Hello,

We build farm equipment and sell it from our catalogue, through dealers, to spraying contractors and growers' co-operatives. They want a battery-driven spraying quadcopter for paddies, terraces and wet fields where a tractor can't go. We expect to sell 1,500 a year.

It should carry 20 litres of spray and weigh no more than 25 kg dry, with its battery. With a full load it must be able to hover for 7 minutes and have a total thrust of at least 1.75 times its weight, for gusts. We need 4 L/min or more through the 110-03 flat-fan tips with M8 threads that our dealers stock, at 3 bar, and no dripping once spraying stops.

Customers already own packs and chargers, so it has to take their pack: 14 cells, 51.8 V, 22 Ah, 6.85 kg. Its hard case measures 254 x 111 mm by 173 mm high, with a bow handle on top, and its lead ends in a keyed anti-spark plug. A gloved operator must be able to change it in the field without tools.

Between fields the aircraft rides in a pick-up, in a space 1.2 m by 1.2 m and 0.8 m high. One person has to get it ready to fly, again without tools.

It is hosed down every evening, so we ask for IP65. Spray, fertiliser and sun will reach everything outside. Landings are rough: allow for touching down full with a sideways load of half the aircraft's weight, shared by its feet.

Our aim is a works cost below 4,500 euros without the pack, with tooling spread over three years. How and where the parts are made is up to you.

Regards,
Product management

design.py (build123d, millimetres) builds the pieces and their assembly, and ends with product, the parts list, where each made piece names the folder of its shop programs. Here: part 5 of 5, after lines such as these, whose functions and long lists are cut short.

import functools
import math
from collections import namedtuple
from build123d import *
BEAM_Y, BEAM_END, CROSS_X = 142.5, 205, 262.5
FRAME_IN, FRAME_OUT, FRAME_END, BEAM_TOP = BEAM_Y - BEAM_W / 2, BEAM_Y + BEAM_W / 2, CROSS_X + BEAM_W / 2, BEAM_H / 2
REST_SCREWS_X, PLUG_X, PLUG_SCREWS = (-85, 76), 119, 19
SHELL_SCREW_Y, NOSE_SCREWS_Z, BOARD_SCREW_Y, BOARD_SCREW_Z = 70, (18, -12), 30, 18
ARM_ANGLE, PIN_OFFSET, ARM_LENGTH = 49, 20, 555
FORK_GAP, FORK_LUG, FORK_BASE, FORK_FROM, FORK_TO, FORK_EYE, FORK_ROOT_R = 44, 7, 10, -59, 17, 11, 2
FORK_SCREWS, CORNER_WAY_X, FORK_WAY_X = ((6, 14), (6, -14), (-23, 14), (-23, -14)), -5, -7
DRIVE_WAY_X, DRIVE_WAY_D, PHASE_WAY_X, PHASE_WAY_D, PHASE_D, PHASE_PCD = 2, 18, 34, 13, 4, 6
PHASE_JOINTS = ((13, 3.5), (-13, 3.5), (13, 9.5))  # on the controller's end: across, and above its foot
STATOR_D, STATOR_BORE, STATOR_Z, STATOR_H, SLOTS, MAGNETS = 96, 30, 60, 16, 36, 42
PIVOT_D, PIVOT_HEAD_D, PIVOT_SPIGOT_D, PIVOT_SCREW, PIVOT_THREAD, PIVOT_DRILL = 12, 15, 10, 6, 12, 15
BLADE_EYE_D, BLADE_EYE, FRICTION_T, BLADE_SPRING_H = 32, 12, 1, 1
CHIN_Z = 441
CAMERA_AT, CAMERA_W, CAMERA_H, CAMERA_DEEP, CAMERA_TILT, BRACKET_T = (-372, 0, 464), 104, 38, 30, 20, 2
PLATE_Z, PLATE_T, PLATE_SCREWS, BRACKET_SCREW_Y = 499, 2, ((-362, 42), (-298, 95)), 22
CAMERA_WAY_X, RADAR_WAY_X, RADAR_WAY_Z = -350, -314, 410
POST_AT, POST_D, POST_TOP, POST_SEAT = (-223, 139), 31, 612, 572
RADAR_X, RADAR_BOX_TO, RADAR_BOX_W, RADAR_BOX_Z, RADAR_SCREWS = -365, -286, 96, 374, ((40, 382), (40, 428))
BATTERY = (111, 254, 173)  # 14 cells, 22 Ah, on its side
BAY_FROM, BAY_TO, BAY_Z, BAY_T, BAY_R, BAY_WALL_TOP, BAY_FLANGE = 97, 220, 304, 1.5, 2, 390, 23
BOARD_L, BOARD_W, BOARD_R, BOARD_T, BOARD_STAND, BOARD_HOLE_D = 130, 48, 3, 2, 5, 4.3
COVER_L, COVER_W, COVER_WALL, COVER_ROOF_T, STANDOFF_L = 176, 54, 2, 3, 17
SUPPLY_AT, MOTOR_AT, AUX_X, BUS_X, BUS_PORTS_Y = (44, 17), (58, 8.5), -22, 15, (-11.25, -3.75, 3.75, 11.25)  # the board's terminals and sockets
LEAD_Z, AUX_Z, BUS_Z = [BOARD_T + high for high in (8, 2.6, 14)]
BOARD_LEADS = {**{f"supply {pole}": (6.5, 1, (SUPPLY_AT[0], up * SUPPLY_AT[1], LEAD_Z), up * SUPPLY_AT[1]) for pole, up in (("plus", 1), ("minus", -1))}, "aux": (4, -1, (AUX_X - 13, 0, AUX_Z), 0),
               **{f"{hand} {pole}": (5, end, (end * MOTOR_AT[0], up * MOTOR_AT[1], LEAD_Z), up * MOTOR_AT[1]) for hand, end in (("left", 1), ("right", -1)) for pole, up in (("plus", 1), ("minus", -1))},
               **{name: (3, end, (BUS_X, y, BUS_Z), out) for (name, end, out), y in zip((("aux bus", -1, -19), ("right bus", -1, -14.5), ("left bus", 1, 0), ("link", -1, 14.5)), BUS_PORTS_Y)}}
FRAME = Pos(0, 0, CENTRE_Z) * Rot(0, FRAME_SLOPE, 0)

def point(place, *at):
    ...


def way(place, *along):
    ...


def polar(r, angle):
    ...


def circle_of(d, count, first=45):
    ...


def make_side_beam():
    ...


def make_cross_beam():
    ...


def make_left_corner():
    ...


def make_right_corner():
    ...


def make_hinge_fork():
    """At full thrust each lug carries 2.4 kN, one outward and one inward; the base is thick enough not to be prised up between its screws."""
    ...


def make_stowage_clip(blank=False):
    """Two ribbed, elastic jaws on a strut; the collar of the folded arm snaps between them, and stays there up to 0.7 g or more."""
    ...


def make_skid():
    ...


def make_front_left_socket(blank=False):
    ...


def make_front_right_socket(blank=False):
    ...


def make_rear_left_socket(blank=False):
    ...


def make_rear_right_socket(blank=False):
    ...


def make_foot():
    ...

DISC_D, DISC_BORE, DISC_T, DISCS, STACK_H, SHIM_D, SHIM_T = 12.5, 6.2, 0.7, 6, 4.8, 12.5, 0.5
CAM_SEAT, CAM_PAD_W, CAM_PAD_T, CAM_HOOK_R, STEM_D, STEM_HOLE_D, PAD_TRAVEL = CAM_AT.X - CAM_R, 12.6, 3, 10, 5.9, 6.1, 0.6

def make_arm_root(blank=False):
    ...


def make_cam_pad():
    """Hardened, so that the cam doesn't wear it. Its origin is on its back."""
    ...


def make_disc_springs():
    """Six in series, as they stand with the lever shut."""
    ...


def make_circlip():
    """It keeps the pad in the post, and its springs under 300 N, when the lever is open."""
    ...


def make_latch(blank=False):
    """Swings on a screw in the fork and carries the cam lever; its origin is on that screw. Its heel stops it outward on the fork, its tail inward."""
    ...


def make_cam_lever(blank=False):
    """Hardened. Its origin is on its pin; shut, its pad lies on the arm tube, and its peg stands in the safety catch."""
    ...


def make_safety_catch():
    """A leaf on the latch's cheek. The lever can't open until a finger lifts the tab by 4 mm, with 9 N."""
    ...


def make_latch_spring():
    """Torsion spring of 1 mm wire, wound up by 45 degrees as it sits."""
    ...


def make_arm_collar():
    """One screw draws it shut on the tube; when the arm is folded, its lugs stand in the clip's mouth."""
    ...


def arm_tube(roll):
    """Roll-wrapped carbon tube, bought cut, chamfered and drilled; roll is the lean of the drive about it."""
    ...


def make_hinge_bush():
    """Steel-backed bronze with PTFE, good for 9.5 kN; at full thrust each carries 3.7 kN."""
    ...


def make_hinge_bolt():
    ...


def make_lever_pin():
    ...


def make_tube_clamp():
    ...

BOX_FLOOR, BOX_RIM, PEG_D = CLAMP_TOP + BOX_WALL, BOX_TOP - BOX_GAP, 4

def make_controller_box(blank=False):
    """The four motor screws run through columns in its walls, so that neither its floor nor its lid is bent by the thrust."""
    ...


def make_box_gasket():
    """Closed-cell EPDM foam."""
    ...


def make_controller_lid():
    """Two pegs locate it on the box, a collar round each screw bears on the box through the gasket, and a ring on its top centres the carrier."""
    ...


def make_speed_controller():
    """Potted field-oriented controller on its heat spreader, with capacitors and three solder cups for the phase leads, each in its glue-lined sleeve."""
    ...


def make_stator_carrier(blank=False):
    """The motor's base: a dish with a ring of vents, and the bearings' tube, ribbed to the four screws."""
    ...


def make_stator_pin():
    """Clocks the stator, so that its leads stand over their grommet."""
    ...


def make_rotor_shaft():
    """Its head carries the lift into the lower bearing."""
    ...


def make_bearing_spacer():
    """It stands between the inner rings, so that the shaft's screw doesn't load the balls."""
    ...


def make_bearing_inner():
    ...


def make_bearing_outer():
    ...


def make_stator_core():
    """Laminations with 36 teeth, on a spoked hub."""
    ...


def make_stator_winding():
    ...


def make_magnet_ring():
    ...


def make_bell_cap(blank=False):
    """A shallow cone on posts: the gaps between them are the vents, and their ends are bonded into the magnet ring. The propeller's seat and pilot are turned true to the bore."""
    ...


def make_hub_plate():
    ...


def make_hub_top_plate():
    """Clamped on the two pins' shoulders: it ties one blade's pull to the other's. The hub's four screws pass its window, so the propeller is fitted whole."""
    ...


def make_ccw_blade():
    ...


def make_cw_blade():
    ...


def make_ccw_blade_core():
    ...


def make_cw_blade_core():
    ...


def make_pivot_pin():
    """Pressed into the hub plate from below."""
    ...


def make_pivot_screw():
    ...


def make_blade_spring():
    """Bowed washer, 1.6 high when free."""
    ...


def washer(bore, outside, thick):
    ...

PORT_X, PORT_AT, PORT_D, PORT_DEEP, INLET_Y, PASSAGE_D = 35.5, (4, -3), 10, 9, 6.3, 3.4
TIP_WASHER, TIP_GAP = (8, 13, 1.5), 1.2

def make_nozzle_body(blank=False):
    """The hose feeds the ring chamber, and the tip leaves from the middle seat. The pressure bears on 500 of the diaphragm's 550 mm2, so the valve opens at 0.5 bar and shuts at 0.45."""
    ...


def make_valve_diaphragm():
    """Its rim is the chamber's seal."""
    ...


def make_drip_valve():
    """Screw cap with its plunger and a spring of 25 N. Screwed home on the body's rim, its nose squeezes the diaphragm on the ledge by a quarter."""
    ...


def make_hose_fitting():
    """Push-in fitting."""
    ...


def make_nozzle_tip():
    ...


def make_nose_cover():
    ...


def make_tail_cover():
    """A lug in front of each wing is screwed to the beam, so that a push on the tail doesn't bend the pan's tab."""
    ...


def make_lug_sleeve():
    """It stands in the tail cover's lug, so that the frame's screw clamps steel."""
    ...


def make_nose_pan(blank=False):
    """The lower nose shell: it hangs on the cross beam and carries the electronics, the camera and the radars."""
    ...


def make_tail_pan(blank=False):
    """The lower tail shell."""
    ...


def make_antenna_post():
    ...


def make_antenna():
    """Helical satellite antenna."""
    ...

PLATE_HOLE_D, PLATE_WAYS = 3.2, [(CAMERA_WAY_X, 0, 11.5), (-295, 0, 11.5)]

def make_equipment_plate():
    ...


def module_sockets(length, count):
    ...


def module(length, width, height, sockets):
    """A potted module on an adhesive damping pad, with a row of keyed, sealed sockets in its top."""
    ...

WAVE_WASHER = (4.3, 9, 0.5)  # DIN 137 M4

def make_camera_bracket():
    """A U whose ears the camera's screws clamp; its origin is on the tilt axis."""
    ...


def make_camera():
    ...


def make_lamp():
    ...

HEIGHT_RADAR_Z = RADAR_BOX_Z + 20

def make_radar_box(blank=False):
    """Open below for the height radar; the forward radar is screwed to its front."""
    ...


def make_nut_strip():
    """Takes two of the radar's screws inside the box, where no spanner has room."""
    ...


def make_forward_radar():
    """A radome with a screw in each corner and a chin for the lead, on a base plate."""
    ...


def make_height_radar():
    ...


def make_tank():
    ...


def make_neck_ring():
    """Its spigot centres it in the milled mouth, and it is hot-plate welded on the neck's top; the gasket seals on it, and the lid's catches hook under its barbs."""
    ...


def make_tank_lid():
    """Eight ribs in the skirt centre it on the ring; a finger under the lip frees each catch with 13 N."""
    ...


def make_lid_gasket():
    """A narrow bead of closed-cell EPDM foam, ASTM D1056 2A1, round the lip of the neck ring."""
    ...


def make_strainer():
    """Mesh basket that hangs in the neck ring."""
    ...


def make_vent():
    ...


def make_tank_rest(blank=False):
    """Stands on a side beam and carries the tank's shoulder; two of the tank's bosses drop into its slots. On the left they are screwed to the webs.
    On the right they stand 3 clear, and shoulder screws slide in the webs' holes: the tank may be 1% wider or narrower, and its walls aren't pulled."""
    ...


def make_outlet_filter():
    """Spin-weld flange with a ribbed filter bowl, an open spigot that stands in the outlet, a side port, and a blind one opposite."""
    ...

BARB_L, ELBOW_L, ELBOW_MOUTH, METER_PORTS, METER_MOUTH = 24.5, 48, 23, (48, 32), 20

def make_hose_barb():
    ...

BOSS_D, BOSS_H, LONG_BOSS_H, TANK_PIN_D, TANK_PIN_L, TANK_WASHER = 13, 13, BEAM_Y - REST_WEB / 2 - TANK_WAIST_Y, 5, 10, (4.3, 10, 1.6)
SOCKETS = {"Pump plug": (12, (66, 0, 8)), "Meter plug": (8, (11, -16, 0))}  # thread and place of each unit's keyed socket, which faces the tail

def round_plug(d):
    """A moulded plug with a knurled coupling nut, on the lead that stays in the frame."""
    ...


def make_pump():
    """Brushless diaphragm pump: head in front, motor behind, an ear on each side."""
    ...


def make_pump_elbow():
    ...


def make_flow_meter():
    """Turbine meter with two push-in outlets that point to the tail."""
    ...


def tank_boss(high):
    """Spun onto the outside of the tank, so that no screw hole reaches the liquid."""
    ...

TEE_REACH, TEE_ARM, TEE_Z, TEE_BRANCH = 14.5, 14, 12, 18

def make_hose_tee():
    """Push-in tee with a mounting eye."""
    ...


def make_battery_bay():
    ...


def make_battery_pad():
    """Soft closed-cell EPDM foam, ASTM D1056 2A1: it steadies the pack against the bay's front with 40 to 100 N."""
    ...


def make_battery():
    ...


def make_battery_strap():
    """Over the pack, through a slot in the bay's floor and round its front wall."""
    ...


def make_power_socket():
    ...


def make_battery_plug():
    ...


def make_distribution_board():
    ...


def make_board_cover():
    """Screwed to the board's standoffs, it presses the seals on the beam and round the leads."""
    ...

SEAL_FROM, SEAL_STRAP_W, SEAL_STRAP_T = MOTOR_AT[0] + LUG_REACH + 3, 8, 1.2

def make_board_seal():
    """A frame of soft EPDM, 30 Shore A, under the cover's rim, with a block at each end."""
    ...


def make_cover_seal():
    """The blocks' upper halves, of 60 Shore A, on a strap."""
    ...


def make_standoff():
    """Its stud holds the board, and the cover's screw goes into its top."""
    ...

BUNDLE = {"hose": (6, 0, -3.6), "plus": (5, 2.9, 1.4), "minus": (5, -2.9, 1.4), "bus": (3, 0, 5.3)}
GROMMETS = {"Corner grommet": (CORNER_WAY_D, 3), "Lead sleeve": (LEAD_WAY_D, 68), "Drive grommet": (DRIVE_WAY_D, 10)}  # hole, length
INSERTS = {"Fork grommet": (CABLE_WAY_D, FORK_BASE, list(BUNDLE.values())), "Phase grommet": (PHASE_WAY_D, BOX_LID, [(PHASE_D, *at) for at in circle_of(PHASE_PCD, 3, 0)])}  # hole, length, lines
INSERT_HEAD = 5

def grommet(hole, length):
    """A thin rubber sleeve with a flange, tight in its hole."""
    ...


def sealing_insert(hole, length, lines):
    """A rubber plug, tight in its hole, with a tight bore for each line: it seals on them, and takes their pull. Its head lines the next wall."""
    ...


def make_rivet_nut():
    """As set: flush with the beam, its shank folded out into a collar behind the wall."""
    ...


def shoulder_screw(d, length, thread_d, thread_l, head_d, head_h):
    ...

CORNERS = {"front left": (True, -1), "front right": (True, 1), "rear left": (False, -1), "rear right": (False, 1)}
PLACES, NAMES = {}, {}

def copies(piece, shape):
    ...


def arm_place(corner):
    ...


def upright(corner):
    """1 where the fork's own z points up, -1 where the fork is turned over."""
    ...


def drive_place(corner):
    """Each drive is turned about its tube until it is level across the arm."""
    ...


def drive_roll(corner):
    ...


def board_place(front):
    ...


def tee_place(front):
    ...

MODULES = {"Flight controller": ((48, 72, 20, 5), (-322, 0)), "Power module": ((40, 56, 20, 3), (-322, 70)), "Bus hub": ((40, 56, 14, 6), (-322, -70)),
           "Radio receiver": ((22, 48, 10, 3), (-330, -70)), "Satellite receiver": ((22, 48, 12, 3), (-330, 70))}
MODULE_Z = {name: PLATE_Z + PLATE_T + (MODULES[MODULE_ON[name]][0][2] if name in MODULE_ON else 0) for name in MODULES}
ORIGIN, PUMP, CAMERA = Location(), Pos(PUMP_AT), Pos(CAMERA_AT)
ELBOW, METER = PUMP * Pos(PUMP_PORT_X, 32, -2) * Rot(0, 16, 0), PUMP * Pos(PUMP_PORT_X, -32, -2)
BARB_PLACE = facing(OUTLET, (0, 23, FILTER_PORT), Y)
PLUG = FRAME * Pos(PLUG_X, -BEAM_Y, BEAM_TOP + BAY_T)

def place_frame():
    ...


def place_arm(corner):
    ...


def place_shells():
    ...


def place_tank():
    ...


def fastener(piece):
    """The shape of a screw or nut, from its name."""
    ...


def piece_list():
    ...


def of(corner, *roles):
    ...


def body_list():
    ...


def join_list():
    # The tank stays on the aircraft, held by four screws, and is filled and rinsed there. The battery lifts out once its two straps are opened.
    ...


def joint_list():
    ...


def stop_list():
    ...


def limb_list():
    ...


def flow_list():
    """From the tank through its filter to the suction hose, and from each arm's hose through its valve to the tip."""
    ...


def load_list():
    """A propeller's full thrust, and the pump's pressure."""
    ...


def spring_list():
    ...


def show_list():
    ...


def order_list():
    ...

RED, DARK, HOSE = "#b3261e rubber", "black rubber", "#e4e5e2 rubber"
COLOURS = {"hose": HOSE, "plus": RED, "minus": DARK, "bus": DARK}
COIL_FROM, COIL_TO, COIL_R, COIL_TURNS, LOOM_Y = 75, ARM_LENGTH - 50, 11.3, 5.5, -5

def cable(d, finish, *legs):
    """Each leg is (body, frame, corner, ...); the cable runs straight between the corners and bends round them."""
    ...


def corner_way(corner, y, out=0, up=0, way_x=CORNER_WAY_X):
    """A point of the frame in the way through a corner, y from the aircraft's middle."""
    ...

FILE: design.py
def from_board(front, name, past=10):
    """The corners, in the frame, of a lead from its terminal or socket through the board's seal."""
    d, end, (x, y, z), out = BOARD_LEADS[name]
    dip = [(end * (BOARD_SCREW_Y + 10), y, z), (end * MOTOR_AT[0], out, z), (end * (SEAL_FROM - 4), out, LEAD_Z)] * (z != LEAD_Z)
    spots = [(x, y, BOARD_T + 4.3)] * (z == BUS_Z) + [(x, y, z), *dip, (end * (COVER_L / 2 + past), out, LEAD_Z)]
    return [tuple(point(FRAME.inverse() * board_place(front), *at)) for at in spots]


def coil(y, z):
    """Points of a line in the loom's coil, each with its direction. The four lines are taped together, wound on a rod and drawn into the tube as one.
    The coil holds 125 mm more than its length; a fold takes 55 mm out of it at most, and the fork's grommet keeps that pull off the board and the tee."""
    def at(s):
        ramp = min(1, min(s, 1 - s) * COIL_TURNS / 0.75)
        return Vector(COIL_FROM + s * (COIL_TO - COIL_FROM), y, z) + Vector(0, *polar(COIL_R * math.sin(ramp * math.pi / 2) ** 2, 180 + 360 * COIL_TURNS * s))

    steps = round(6 * COIL_TURNS)
    return [(at(k / steps), at(k / steps + 1e-4) - at(k / steps - 1e-4)) for k in range(1, steps)]


def phase_cables(c):
    """From the winding down through the grommet, and along the box's floor to the controller."""
    cables = []
    for (x, y), (side, high) in zip(circle_of(PHASE_PCD, 3, 0), [PHASE_JOINTS[k] for k in (0, 2, 1)]):
        x, z = PHASE_WAY_X + x, BOX_FLOOR + high
        low = min(z, BOX_FLOOR + 4.5)
        cables.append(cable(PHASE_D, DARK, (f"{c} arm", drive_place(c), (x, y, STATOR_Z - 2.5), (x, y, low), (DRIVE_WAY_X + 9, side, z), (-5, side, z))))
    return cables


def arm_cables(c):
    (front, side), arm, drive, up, cables = CORNERS[c], arm_place(c), drive_place(c), upright(c), []
    tee, hand, body = point(FRAME.inverse() * tee_place(front), -TEE_REACH, 0, TEE_Z), c.split()[1], f"{c} arm"
    for line, (d, u, v) in BUNDLE.items():
        y, terminal = -up * u, BOX_FLOOR + 11.5
        start = [(tee.X, side * TEE_ARM, tee.Z), (tee.X, side * 40, tee.Z), (tee.X * 0.975, side * 89, tee.Z + 3)] if line == "hose" else from_board(front, f"{hand} {line}")
        ends = {"hose": [(-25, 0, v), (0, *PORT_AT), (PORT_X - 2.5, *PORT_AT)], "bus": [(DRIVE_WAY_X - 4.5, 0, v), (DRIVE_WAY_X - 4.5, 0, BOX_FLOOR + 5.5), (-13, 0, BOX_FLOOR + 5.5)]}.get(
            line, [(DRIVE_WAY_X + 2, y, v), (DRIVE_WAY_X + 2, y, terminal), (-14, y, terminal)])
        through_fork = [corner_way(c, at, u, v, FORK_WAY_X) for at in (FRAME_OUT - INSERT_HEAD - 6, FRAME_OUT + FORK_BASE + 8)]
        first = cable(d, COLOURS[line], ("frame", FRAME, *start, corner_way(c, 116, 5.5 + u, v), *through_fork), (body, arm, (10, LOOM_Y - u, up * v), (COIL_FROM, -u, up * v)))
        turns = [[body, [round(w, 2) for w in point(arm, at)], [round(w, 3) for w in way(arm, along).normalized()]] for at, along in coil(-u, up * v)]
        last = cable(d, COLOURS[line], (body, drive, (COIL_TO - ARM_LENGTH, y, v), *ends))
        cables.append({**first, "through": first["through"] + turns + last["through"]})
    return cables + phase_cables(c)


def supply_cables():
    """Each board has its own pair from the power socket, through the left beam; the bus between them runs in the right one."""
    cables, top = [], BAY_Z + BAY_T + BATTERY[2]
    for pole, finish, up in (("plus", RED, 1), ("minus", DARK, -1)):
        lead = point(PLUG, 4.5 * up, 0, 56)
        cables.append(cable(8.5, finish, ("frame", ORIGIN, (lead.X, -BEAM_Y + 37, top), (lead.X, -BEAM_Y + 37, lead.Z), (lead.X, -BEAM_Y + 8.5, lead.Z))))
        for corner, end in (("front left", -1), ("rear left", 1)):
            x, z, (way_x, _, way_z) = PLUG_X + 3.3 * end, 3.4 * up * end, corner_way(corner, 0, -1.5)
            cables.append(cable(6.5, finish, ("frame", FRAME, (x, 3.3 * up - BEAM_Y, BEAM_TOP + 15), (x, 3.3 * up - BEAM_Y, z), (way_x, -BEAM_Y - 2, z), (way_x - 4 * end, -112, z + way_z),
                                               *from_board(end < 0, f"supply {pole}", 9)[::-1])))
    rear, front = [corner_way(c, 0, -8)[0] for c in ("rear right", "front right")]
    return cables + [cable(3, DARK, ("frame", FRAME, *from_board(False, "link"), (rear, 116, 0), (rear, BEAM_Y, 0), (front, BEAM_Y, 0), (front, 116, 0), *from_board(True, "link")[::-1]))]


def plugged(name, k, high):
    """From a height straight down into a module's k-th socket."""
    (length, _, height, sockets), (x, y) = MODULES[name]
    u, v = module_sockets(length, sockets)[k]
    return (x + u, y + v, high), (x + u, y + v, MODULE_Z[name] + height - 4)


def nose_cables():
    def lead(d, *corners):
        return cable(d, DARK, ("frame", ORIGIN, *corners))

    def patch(d, a, k, b, j, high):
        return lead(d, *plugged(a, k, high)[::-1], *plugged(b, j, high))

    def over_beam(d, name, past, to):
        *start, (x, y, z) = from_board(True, name, past)
        return cable(d, DARK, ("frame", FRAME, *start, (x, y, z), (x, y, BEAM_TOP + 9), (-FRAME_END - 4, y, BEAM_TOP + 9)), ("frame", ORIGIN, *to))

    cx, _, cz = CAMERA_AT
    cables = [over_beam(4, "aux", 14, plugged("Power module", 2, 560)), over_beam(3, "aux bus", 10, [(-292, 40, 566), *plugged("Bus hub", 3, 560)]),
              patch(2, "Power module", 0, "Flight controller", 4, 532), patch(3, "Power module", 1, "Bus hub", 4, 553), patch(2, "Flight controller", 0, "Bus hub", 5, 532),
              patch(2, "Bus hub", 0, "Radio receiver", 0, 536), patch(2, "Radio receiver", 2, "Flight controller", 1, 538), patch(2, "Satellite receiver", 0, "Flight controller", 3, 544),
              lead(3, (cx + CAMERA_DEEP / 2, 0, cz), (CAMERA_WAY_X + 2, 0, cz), (CAMERA_WAY_X, 0, 540), *plugged("Radio receiver", 1, 540))]
    for k, (y, start) in enumerate(((-2, [(RADAR_X, -2, RADAR_WAY_Z), (RADAR_WAY_X, -2, RADAR_WAY_Z)]), (2, [(RADAR_WAY_X, 2, HEIGHT_RADAR_Z)]))):
        x, high = PLATE_WAYS[1][0] + 3, 536 + 9 * k
        cables.append(lead(3, *start, (RADAR_WAY_X, y, CHIN_Z + 14), (x, y, PLATE_Z - 14), (x, y, high), *plugged("Bus hub", 2 - k, high)))
    for k, side in enumerate((-1, 1)):
        x, y = POST_AT[0], side * POST_AT[1]
        cables.append(lead(2, (x, y, POST_SEAT - 10), (x, y, POST_SEAT - 21), (x, side * 112, POST_SEAT - 15), (-262, side * 100, 572), *plugged("Satellite receiver", 1 + k, 568 - 2 * k)))
    return cables


def pump_cables():
    barb, outlet_y = point(BARB_PLACE, 0, 0, BARB_L), point(METER, 0, -METER_PORTS[0], 0).Y
    behind, under = BAY_TO + 5.5, BAY_Z - 6
    outer, inner = [[(METER_MOUTH + x, -y, 0) for x in (0, 20)] for y in METER_PORTS]
    front_tee, rear_tee = [("frame", tee_place(front), (-TEE_REACH, 0, TEE_Z + TEE_BRANCH + 30), (-TEE_REACH, 0, TEE_Z + TEE_BRANCH)) for front in (True, False)]
    ahead = [(BAY_FROM - 12, -40, 290), (BAY_FROM - 11, 115, 400), (-157, 115, 450), (-204, 68, 431)]  # behind the tank, and tied under the right beam

    def down_behind(d, name, past, y):
        *start, (x, out, z) = from_board(False, name, past)
        return cable(d, DARK, ("frame", FRAME, *start, (x, out, z), (CROSS_X - 17.5, out, 4 - BEAM_TOP), (CROSS_X - 17.5, out - 6, -BEAM_TOP - 26)), ("frame", ORIGIN, (behind + 1, 60 + 2 * y, under), (BAY_FROM + 35, 20 + 2 * y, under)),
                     ("frame", PLACES["Pump plug"][0], (54, y, 0), (36, y, 0)))

    return [cable(10, HOSE, ("frame", ORIGIN, barb, (barb.X, point(ELBOW, 0, ELBOW_L, 0).Y, barb.Z), point(ELBOW, -ELBOW_MOUTH, ELBOW_L, 0))),
            cable(8, HOSE, ("frame", METER, *inner), ("frame", ORIGIN, *ahead), front_tee),
            cable(8, HOSE, ("frame", METER, *outer), ("frame", ORIGIN, (BAY_FROM - 8, outlet_y, under - 2), (behind + 6, 0, under - 12)), rear_tee[:2] + rear_tee[3:]),
            down_behind(4, "aux", 14, 2.5), down_behind(3, "aux bus", 9, -2.5),
            cable(2, DARK, ("frame", PLACES["Meter plug"][0], (24, 0, 0), (40, 0, 0)), ("frame", ORIGIN, *[(x, y - 3, z + 7) for x, y, z in ahead[:3]], (-200, 84, 452)),
                  ("frame", FRAME, (-219, 82, -BEAM_TOP - 4), (-221, 78, BEAM_TOP + 3), (-FRAME_END - 4, 20, BEAM_TOP + 3)), ("frame", ORIGIN, *plugged("Flight controller", 2, 548)))]


def cable_list():
    return [*supply_cables(), *[line for c in CORNERS for line in arm_cables(c)], *nose_cables(), *pump_cables()]


if __name__ == "__main__":
    place_frame()
    for each in CORNERS:
        place_arm(each)
    place_shells()
    place_tank()
    assembly = Compound(children=[
        *copies("Side beam", make_side_beam()),  # Side beam
        *copies("Tank rest", make_tank_rest()),  # Tank rest
        *copies("Rivet nut", make_rivet_nut()),  # Rivet nut
        *copies("Skid", make_skid()),  # Skid
        *copies("Foot", make_foot()),  # Foot
        *copies("Left corner", make_left_corner()),  # Left corner
        *copies("Front left socket", make_front_left_socket()),  # Front left socket
        *copies("Hinge fork", make_hinge_fork()),  # Hinge fork
        *copies("Corner grommet", grommet(*GROMMETS["Corner grommet"])),  # Corner grommet
        *copies("Lead sleeve", grommet(*GROMMETS["Lead sleeve"])),  # Lead sleeve
        *copies("Fork grommet", sealing_insert(*INSERTS["Fork grommet"])),  # Fork grommet
        *copies("Hinge bolt", make_hinge_bolt()),  # Hinge bolt
        *copies("Hinge washer", washer(8.4, 16, 1.6)),  # Hinge washer
        *copies("Stowage clip", make_stowage_clip()),  # Stowage clip
        *copies("Right corner", make_right_corner()),  # Right corner
        *copies("Front right socket", make_front_right_socket()),  # Front right socket
        *copies("Rear left socket", make_rear_left_socket()),  # Rear left socket
        *copies("Rear right socket", make_rear_right_socket()),  # Rear right socket
        *copies("Cross beam", make_cross_beam()),  # Cross beam
        *copies("Distribution board", make_distribution_board()),  # Distribution board
        *copies("Board spacer", washer(4.2, 8, BOARD_STAND)),  # Board spacer
        *copies("Standoff", make_standoff()),  # Standoff
        *copies("Board seal", make_board_seal()),  # Board seal
        *copies("Cover seal", make_cover_seal()),  # Cover seal
        *copies("Board cover", make_board_cover()),  # Board cover
        *copies("Hose tee", make_hose_tee()),  # Hose tee
        *copies("Battery bay", make_battery_bay()),  # Battery bay
        *copies("Battery pad", make_battery_pad()),  # Battery pad
        *copies("Battery", make_battery()),  # Battery
        *copies("Battery strap", make_battery_strap()),  # Battery strap
        *copies("Power socket", make_power_socket()),  # Power socket
        *copies("Battery plug", make_battery_plug()),  # Battery plug
        *copies("Arm root", make_arm_root()),  # Arm root
        *copies("Hinge bush", make_hinge_bush()),  # Hinge bush
        *copies("Front left tube", arm_tube(drive_roll("front left"))),  # Front left tube
        *copies("Arm collar", make_arm_collar()),  # Arm collar
        *copies("Cam pad", make_cam_pad()),  # Cam pad
        *copies("Disc springs", make_disc_springs()),  # Disc springs
        *copies("Pad shim", washer(STEM_HOLE_D, SHIM_D, SHIM_T)),  # Pad shim
        *copies("Pad circlip", make_circlip()),  # Pad circlip
        *copies("Safety catch", make_safety_catch()),  # Safety catch
        *copies("Lever washer", washer(5.3, 10, 0.5)),  # Lever washer
        *copies("Latch", make_latch()),  # Latch
        *copies("Latch spring", make_latch_spring()),  # Latch spring
        *copies("Cam lever", make_cam_lever()),  # Cam lever
        *copies("Lever pin", make_lever_pin()),  # Lever pin
        *copies("Tube clamp", make_tube_clamp()),  # Tube clamp
        *copies("Controller box", make_controller_box()),  # Controller box
        *copies("Drive grommet", grommet(*GROMMETS["Drive grommet"])),  # Drive grommet
        *copies("Phase grommet", sealing_insert(*INSERTS["Phase grommet"])),  # Phase grommet
        *copies("Speed controller", make_speed_controller()),  # Speed controller
        *copies("Box gasket", make_box_gasket()),  # Box gasket
        *copies("Controller lid", make_controller_lid()),  # Controller lid
        *copies("Stator carrier", make_stator_carrier()),  # Stator carrier
        *copies("Stator pin", make_stator_pin()),  # Stator pin
        *copies("Bearing spacer", make_bearing_spacer()),  # Bearing spacer
        *copies("Bearing inner ring", make_bearing_inner()),  # Bearing inner ring
        *copies("Bearing outer ring", make_bearing_outer()),  # Bearing outer ring
        *copies("Stator core", make_stator_core()),  # Stator core
        *copies("Stator winding", make_stator_winding()),  # Stator winding
        *copies("Magnet ring", make_magnet_ring()),  # Magnet ring
        *copies("Bell cap", make_bell_cap()),  # Bell cap
        *copies("Rotor shaft", make_rotor_shaft()),  # Rotor shaft
        *copies("Nozzle body", make_nozzle_body()),  # Nozzle body
        *copies("Valve diaphragm", make_valve_diaphragm()),  # Valve diaphragm
        *copies("Drip valve", make_drip_valve()),  # Drip valve
        *copies("Shaft washer", washer(5.3, 15, 1.2)),  # Shaft washer
        *copies("Hub plate", make_hub_plate()),  # Hub plate
        *copies("Hub top plate", make_hub_top_plate()),  # Hub top plate
        *copies("CW blade", make_cw_blade()),  # CW blade
        *copies("CW blade core", make_cw_blade_core()),  # CW blade core
        *copies("Friction washer", washer(PIVOT_D + 0.2, BLADE_EYE_D - 2, FRICTION_T)),  # Friction washer
        *copies("Blade spring", make_blade_spring()),  # Blade spring
        *copies("Pivot pin", make_pivot_pin()),  # Pivot pin
        *copies("Pivot screw", make_pivot_screw()),  # Pivot screw
        *copies("Tip washer", washer(*TIP_WASHER)),  # Tip washer
        *copies("Nozzle tip", make_nozzle_tip()),  # Nozzle tip
        *copies("Hose fitting", make_hose_fitting()),  # Hose fitting
        *copies("Front right tube", arm_tube(drive_roll("front right"))),  # Front right tube
        *copies("CCW blade", make_ccw_blade()),  # CCW blade
        *copies("CCW blade core", make_ccw_blade_core()),  # CCW blade core
        *copies("Rear left tube", arm_tube(drive_roll("rear left"))),  # Rear left tube
        *copies("Rear right tube", arm_tube(drive_roll("rear right"))),  # Rear right tube
        *copies("Nose pan", make_nose_pan()),  # Nose pan
        *copies("Nose cover", make_nose_cover()),  # Nose cover
        *copies("Tail pan", make_tail_pan()),  # Tail pan
        *copies("Tail cover", make_tail_cover()),  # Tail cover
        *copies("Lug sleeve", make_lug_sleeve()),  # Lug sleeve
        *copies("Radar box", make_radar_box()),  # Radar box
        *copies("Equipment plate", make_equipment_plate()),  # Equipment plate
        *copies("Flight controller", module(*MODULES["Flight controller"][0])),  # Flight controller
        *copies("Power module", module(*MODULES["Power module"][0])),  # Power module
        *copies("Bus hub", module(*MODULES["Bus hub"][0])),  # Bus hub
        *copies("Radio receiver", module(*MODULES["Radio receiver"][0])),  # Radio receiver
        *copies("Satellite receiver", module(*MODULES["Satellite receiver"][0])),  # Satellite receiver
        *copies("Antenna post", make_antenna_post()),  # Antenna post
        *copies("Antenna", make_antenna()),  # Antenna
        *copies("Lamp", make_lamp()),  # Lamp
        *copies("Wave washer", washer(*WAVE_WASHER)),  # Wave washer
        *copies("Nut strip", make_nut_strip()),  # Nut strip
        *copies("Camera", make_camera()),  # Camera
        *copies("Camera bracket", make_camera_bracket()),  # Camera bracket
        *copies("Forward radar", make_forward_radar()),  # Forward radar
        *copies("Height radar", make_height_radar()),  # Height radar
        *copies("Tank", make_tank()),  # Tank
        *copies("Neck ring", make_neck_ring()),  # Neck ring
        *copies("Strainer", make_strainer()),  # Strainer
        *copies("Lid gasket", make_lid_gasket()),  # Lid gasket
        *copies("Tank lid", make_tank_lid()),  # Tank lid
        *copies("Lid vent", make_vent()),  # Lid vent
        *copies("Tank boss", tank_boss(BOSS_H)),  # Tank boss
        *copies("Long tank boss", tank_boss(LONG_BOSS_H)),  # Long tank boss
        *copies("Tank washer", washer(*TANK_WASHER)),  # Tank washer
        *copies("Tank pin", shoulder_screw(TANK_PIN_D, TANK_PIN_L, 4, 8, 9, 4)),  # Tank pin
        *copies("Outlet filter", make_outlet_filter()),  # Outlet filter
        *copies("Hose barb", make_hose_barb()),  # Hose barb
        *copies("Pump", make_pump()),  # Pump
        *copies("Pump elbow", make_pump_elbow()),  # Pump elbow
        *copies("Flow meter", make_flow_meter()),  # Flow meter
        *copies("Pump plug", round_plug(SOCKETS["Pump plug"][0])),  # Pump plug
        *copies("Meter plug", round_plug(SOCKETS["Meter plug"][0])),  # Meter plug
        *fastener("Button screw M3x10"),  # Button screw M3x10
        *fastener("Button screw M3x16"),  # Button screw M3x16
        *fastener("Button screw M3x6"),  # Button screw M3x6
        *fastener("Button screw M3x8"),  # Button screw M3x8
        *fastener("Button screw M4x10"),  # Button screw M4x10
        *fastener("Button screw M4x12"),  # Button screw M4x12
        *fastener("Button screw M4x16"),  # Button screw M4x16
        *fastener("Button screw M4x35"),  # Button screw M4x35
        *fastener("Button screw M4x8"),  # Button screw M4x8
        *fastener("Button screw M5x12"),  # Button screw M5x12
        *fastener("Cap screw M4x14"),  # Cap screw M4x14
        *fastener("Cap screw M4x20"),  # Cap screw M4x20
        *fastener("Cap screw M4x35"),  # Cap screw M4x35
        *fastener("Cap screw M5x65"),  # Cap screw M5x65
        *fastener("Countersunk screw M5x20"),  # Countersunk screw M5x20
        *fastener("Lock nut M3"),  # Lock nut M3
        *fastener("Lock nut M4"),  # Lock nut M4
        *fastener("Lock nut M5"),  # Lock nut M5
        *fastener("Lock nut M6"),  # Lock nut M6
        *fastener("Tapping screw 2.9x13"),  # Tapping screw 2.9x13
        *fastener("Tapping screw 2.9x6.5"),  # Tapping screw 2.9x6.5
        *fastener("Tapping screw 2.9x9.5"),  # Tapping screw 2.9x9.5
    ])
    product = {
        "name": "20-litre spraying quadcopter",
        "yearly": 1500,
        "pieces": piece_list(),
        "bodies": body_list(),
        "joins": join_list(),
        "joints": joint_list(),
        "stops": stop_list(),
        "springs": spring_list(),
        "limbs": limb_list(),
        "followers": [{"joint": f"{c} pad", "between": of(c, "pad", "lever"), "toward": 1} for c in CORNERS],
        # Rails. 51.8 V from the battery (6 AWG, 120 A in hover, 380 A for seconds) through the anti-spark plug, which is the main switch. From its socket each board has
        # its own pair (8 AWG, 60 A in hover, 190 A peak) to 250 A bolt terminals. Each board feeds two speed controllers (10 AWG on 160 A bolt terminals, 30 A in hover,
        # 95 A peak); plus and minus lugs differ in size, so they can't be swapped. Through a 5 A fuse and an XT30 it feeds the pump (rear, 1.2 A, at its M12 plug) or the power module (front).
        # That has one lead for 5 V 3 A to the flight controller, and one for 12 V 5 A to the hub, whose fused ports feed both radars and the radio with its camera.
        # Each motor has three phase leads, soldered to the controller under it; it has no encoder and no brake. The CAN bus runs from the flight controller to the hub
        # (both radars) and, without a supply, over both boards to the speed controllers and the pump. Both receivers and the flow meter (5 V, pulses, M8 plug) plug into the flight
        # controller; the camera's video goes to the radio. The handset's stop switch, or a lost signal on the ground, stops all drives. Liquid: filter, pump, meter, two tees, four nozzles.
        "cables": cable_list(),
        # 100 rpm/V gives 0.095 N m an ampere: 4.5 N m at 47 A for good, 9.5 N m at 100 A. With a full tank each propeller lifts 109 N at 3000 rpm
        # and 4.2 N m; at 4300 rpm it takes 8.6 N m and lifts 223 N, twice its share of the weight.
        "drives": [{"joint": f"{c} rotor", "by": of(c, "stator", "magnets"), "rated": 4.5, "peak": 9.5, "speed": 4300 * 6, "brake": False} for c in CORNERS],
        "tools": [{"on": "Tank-1", "at": [-45, 0, 490], "payload_kg": 20}],
        "carries": [{"on": ["Tank-1"], "newtons": 200}],
        "balances": True,
        "order": order_list(),
        "show": show_list(),
        # IP65: both boards are sealed under their covers, and all other electronics are potted, so the shells need no gaskets. Each controller box has a gasket and a sealing
        # grommet above, drains into the tube below, and holds no bare contact.
        "spec": {"grams": 25000, "volts": 51.8, "ip": 65, "flows": flow_list(), "loads": load_list()},
    }
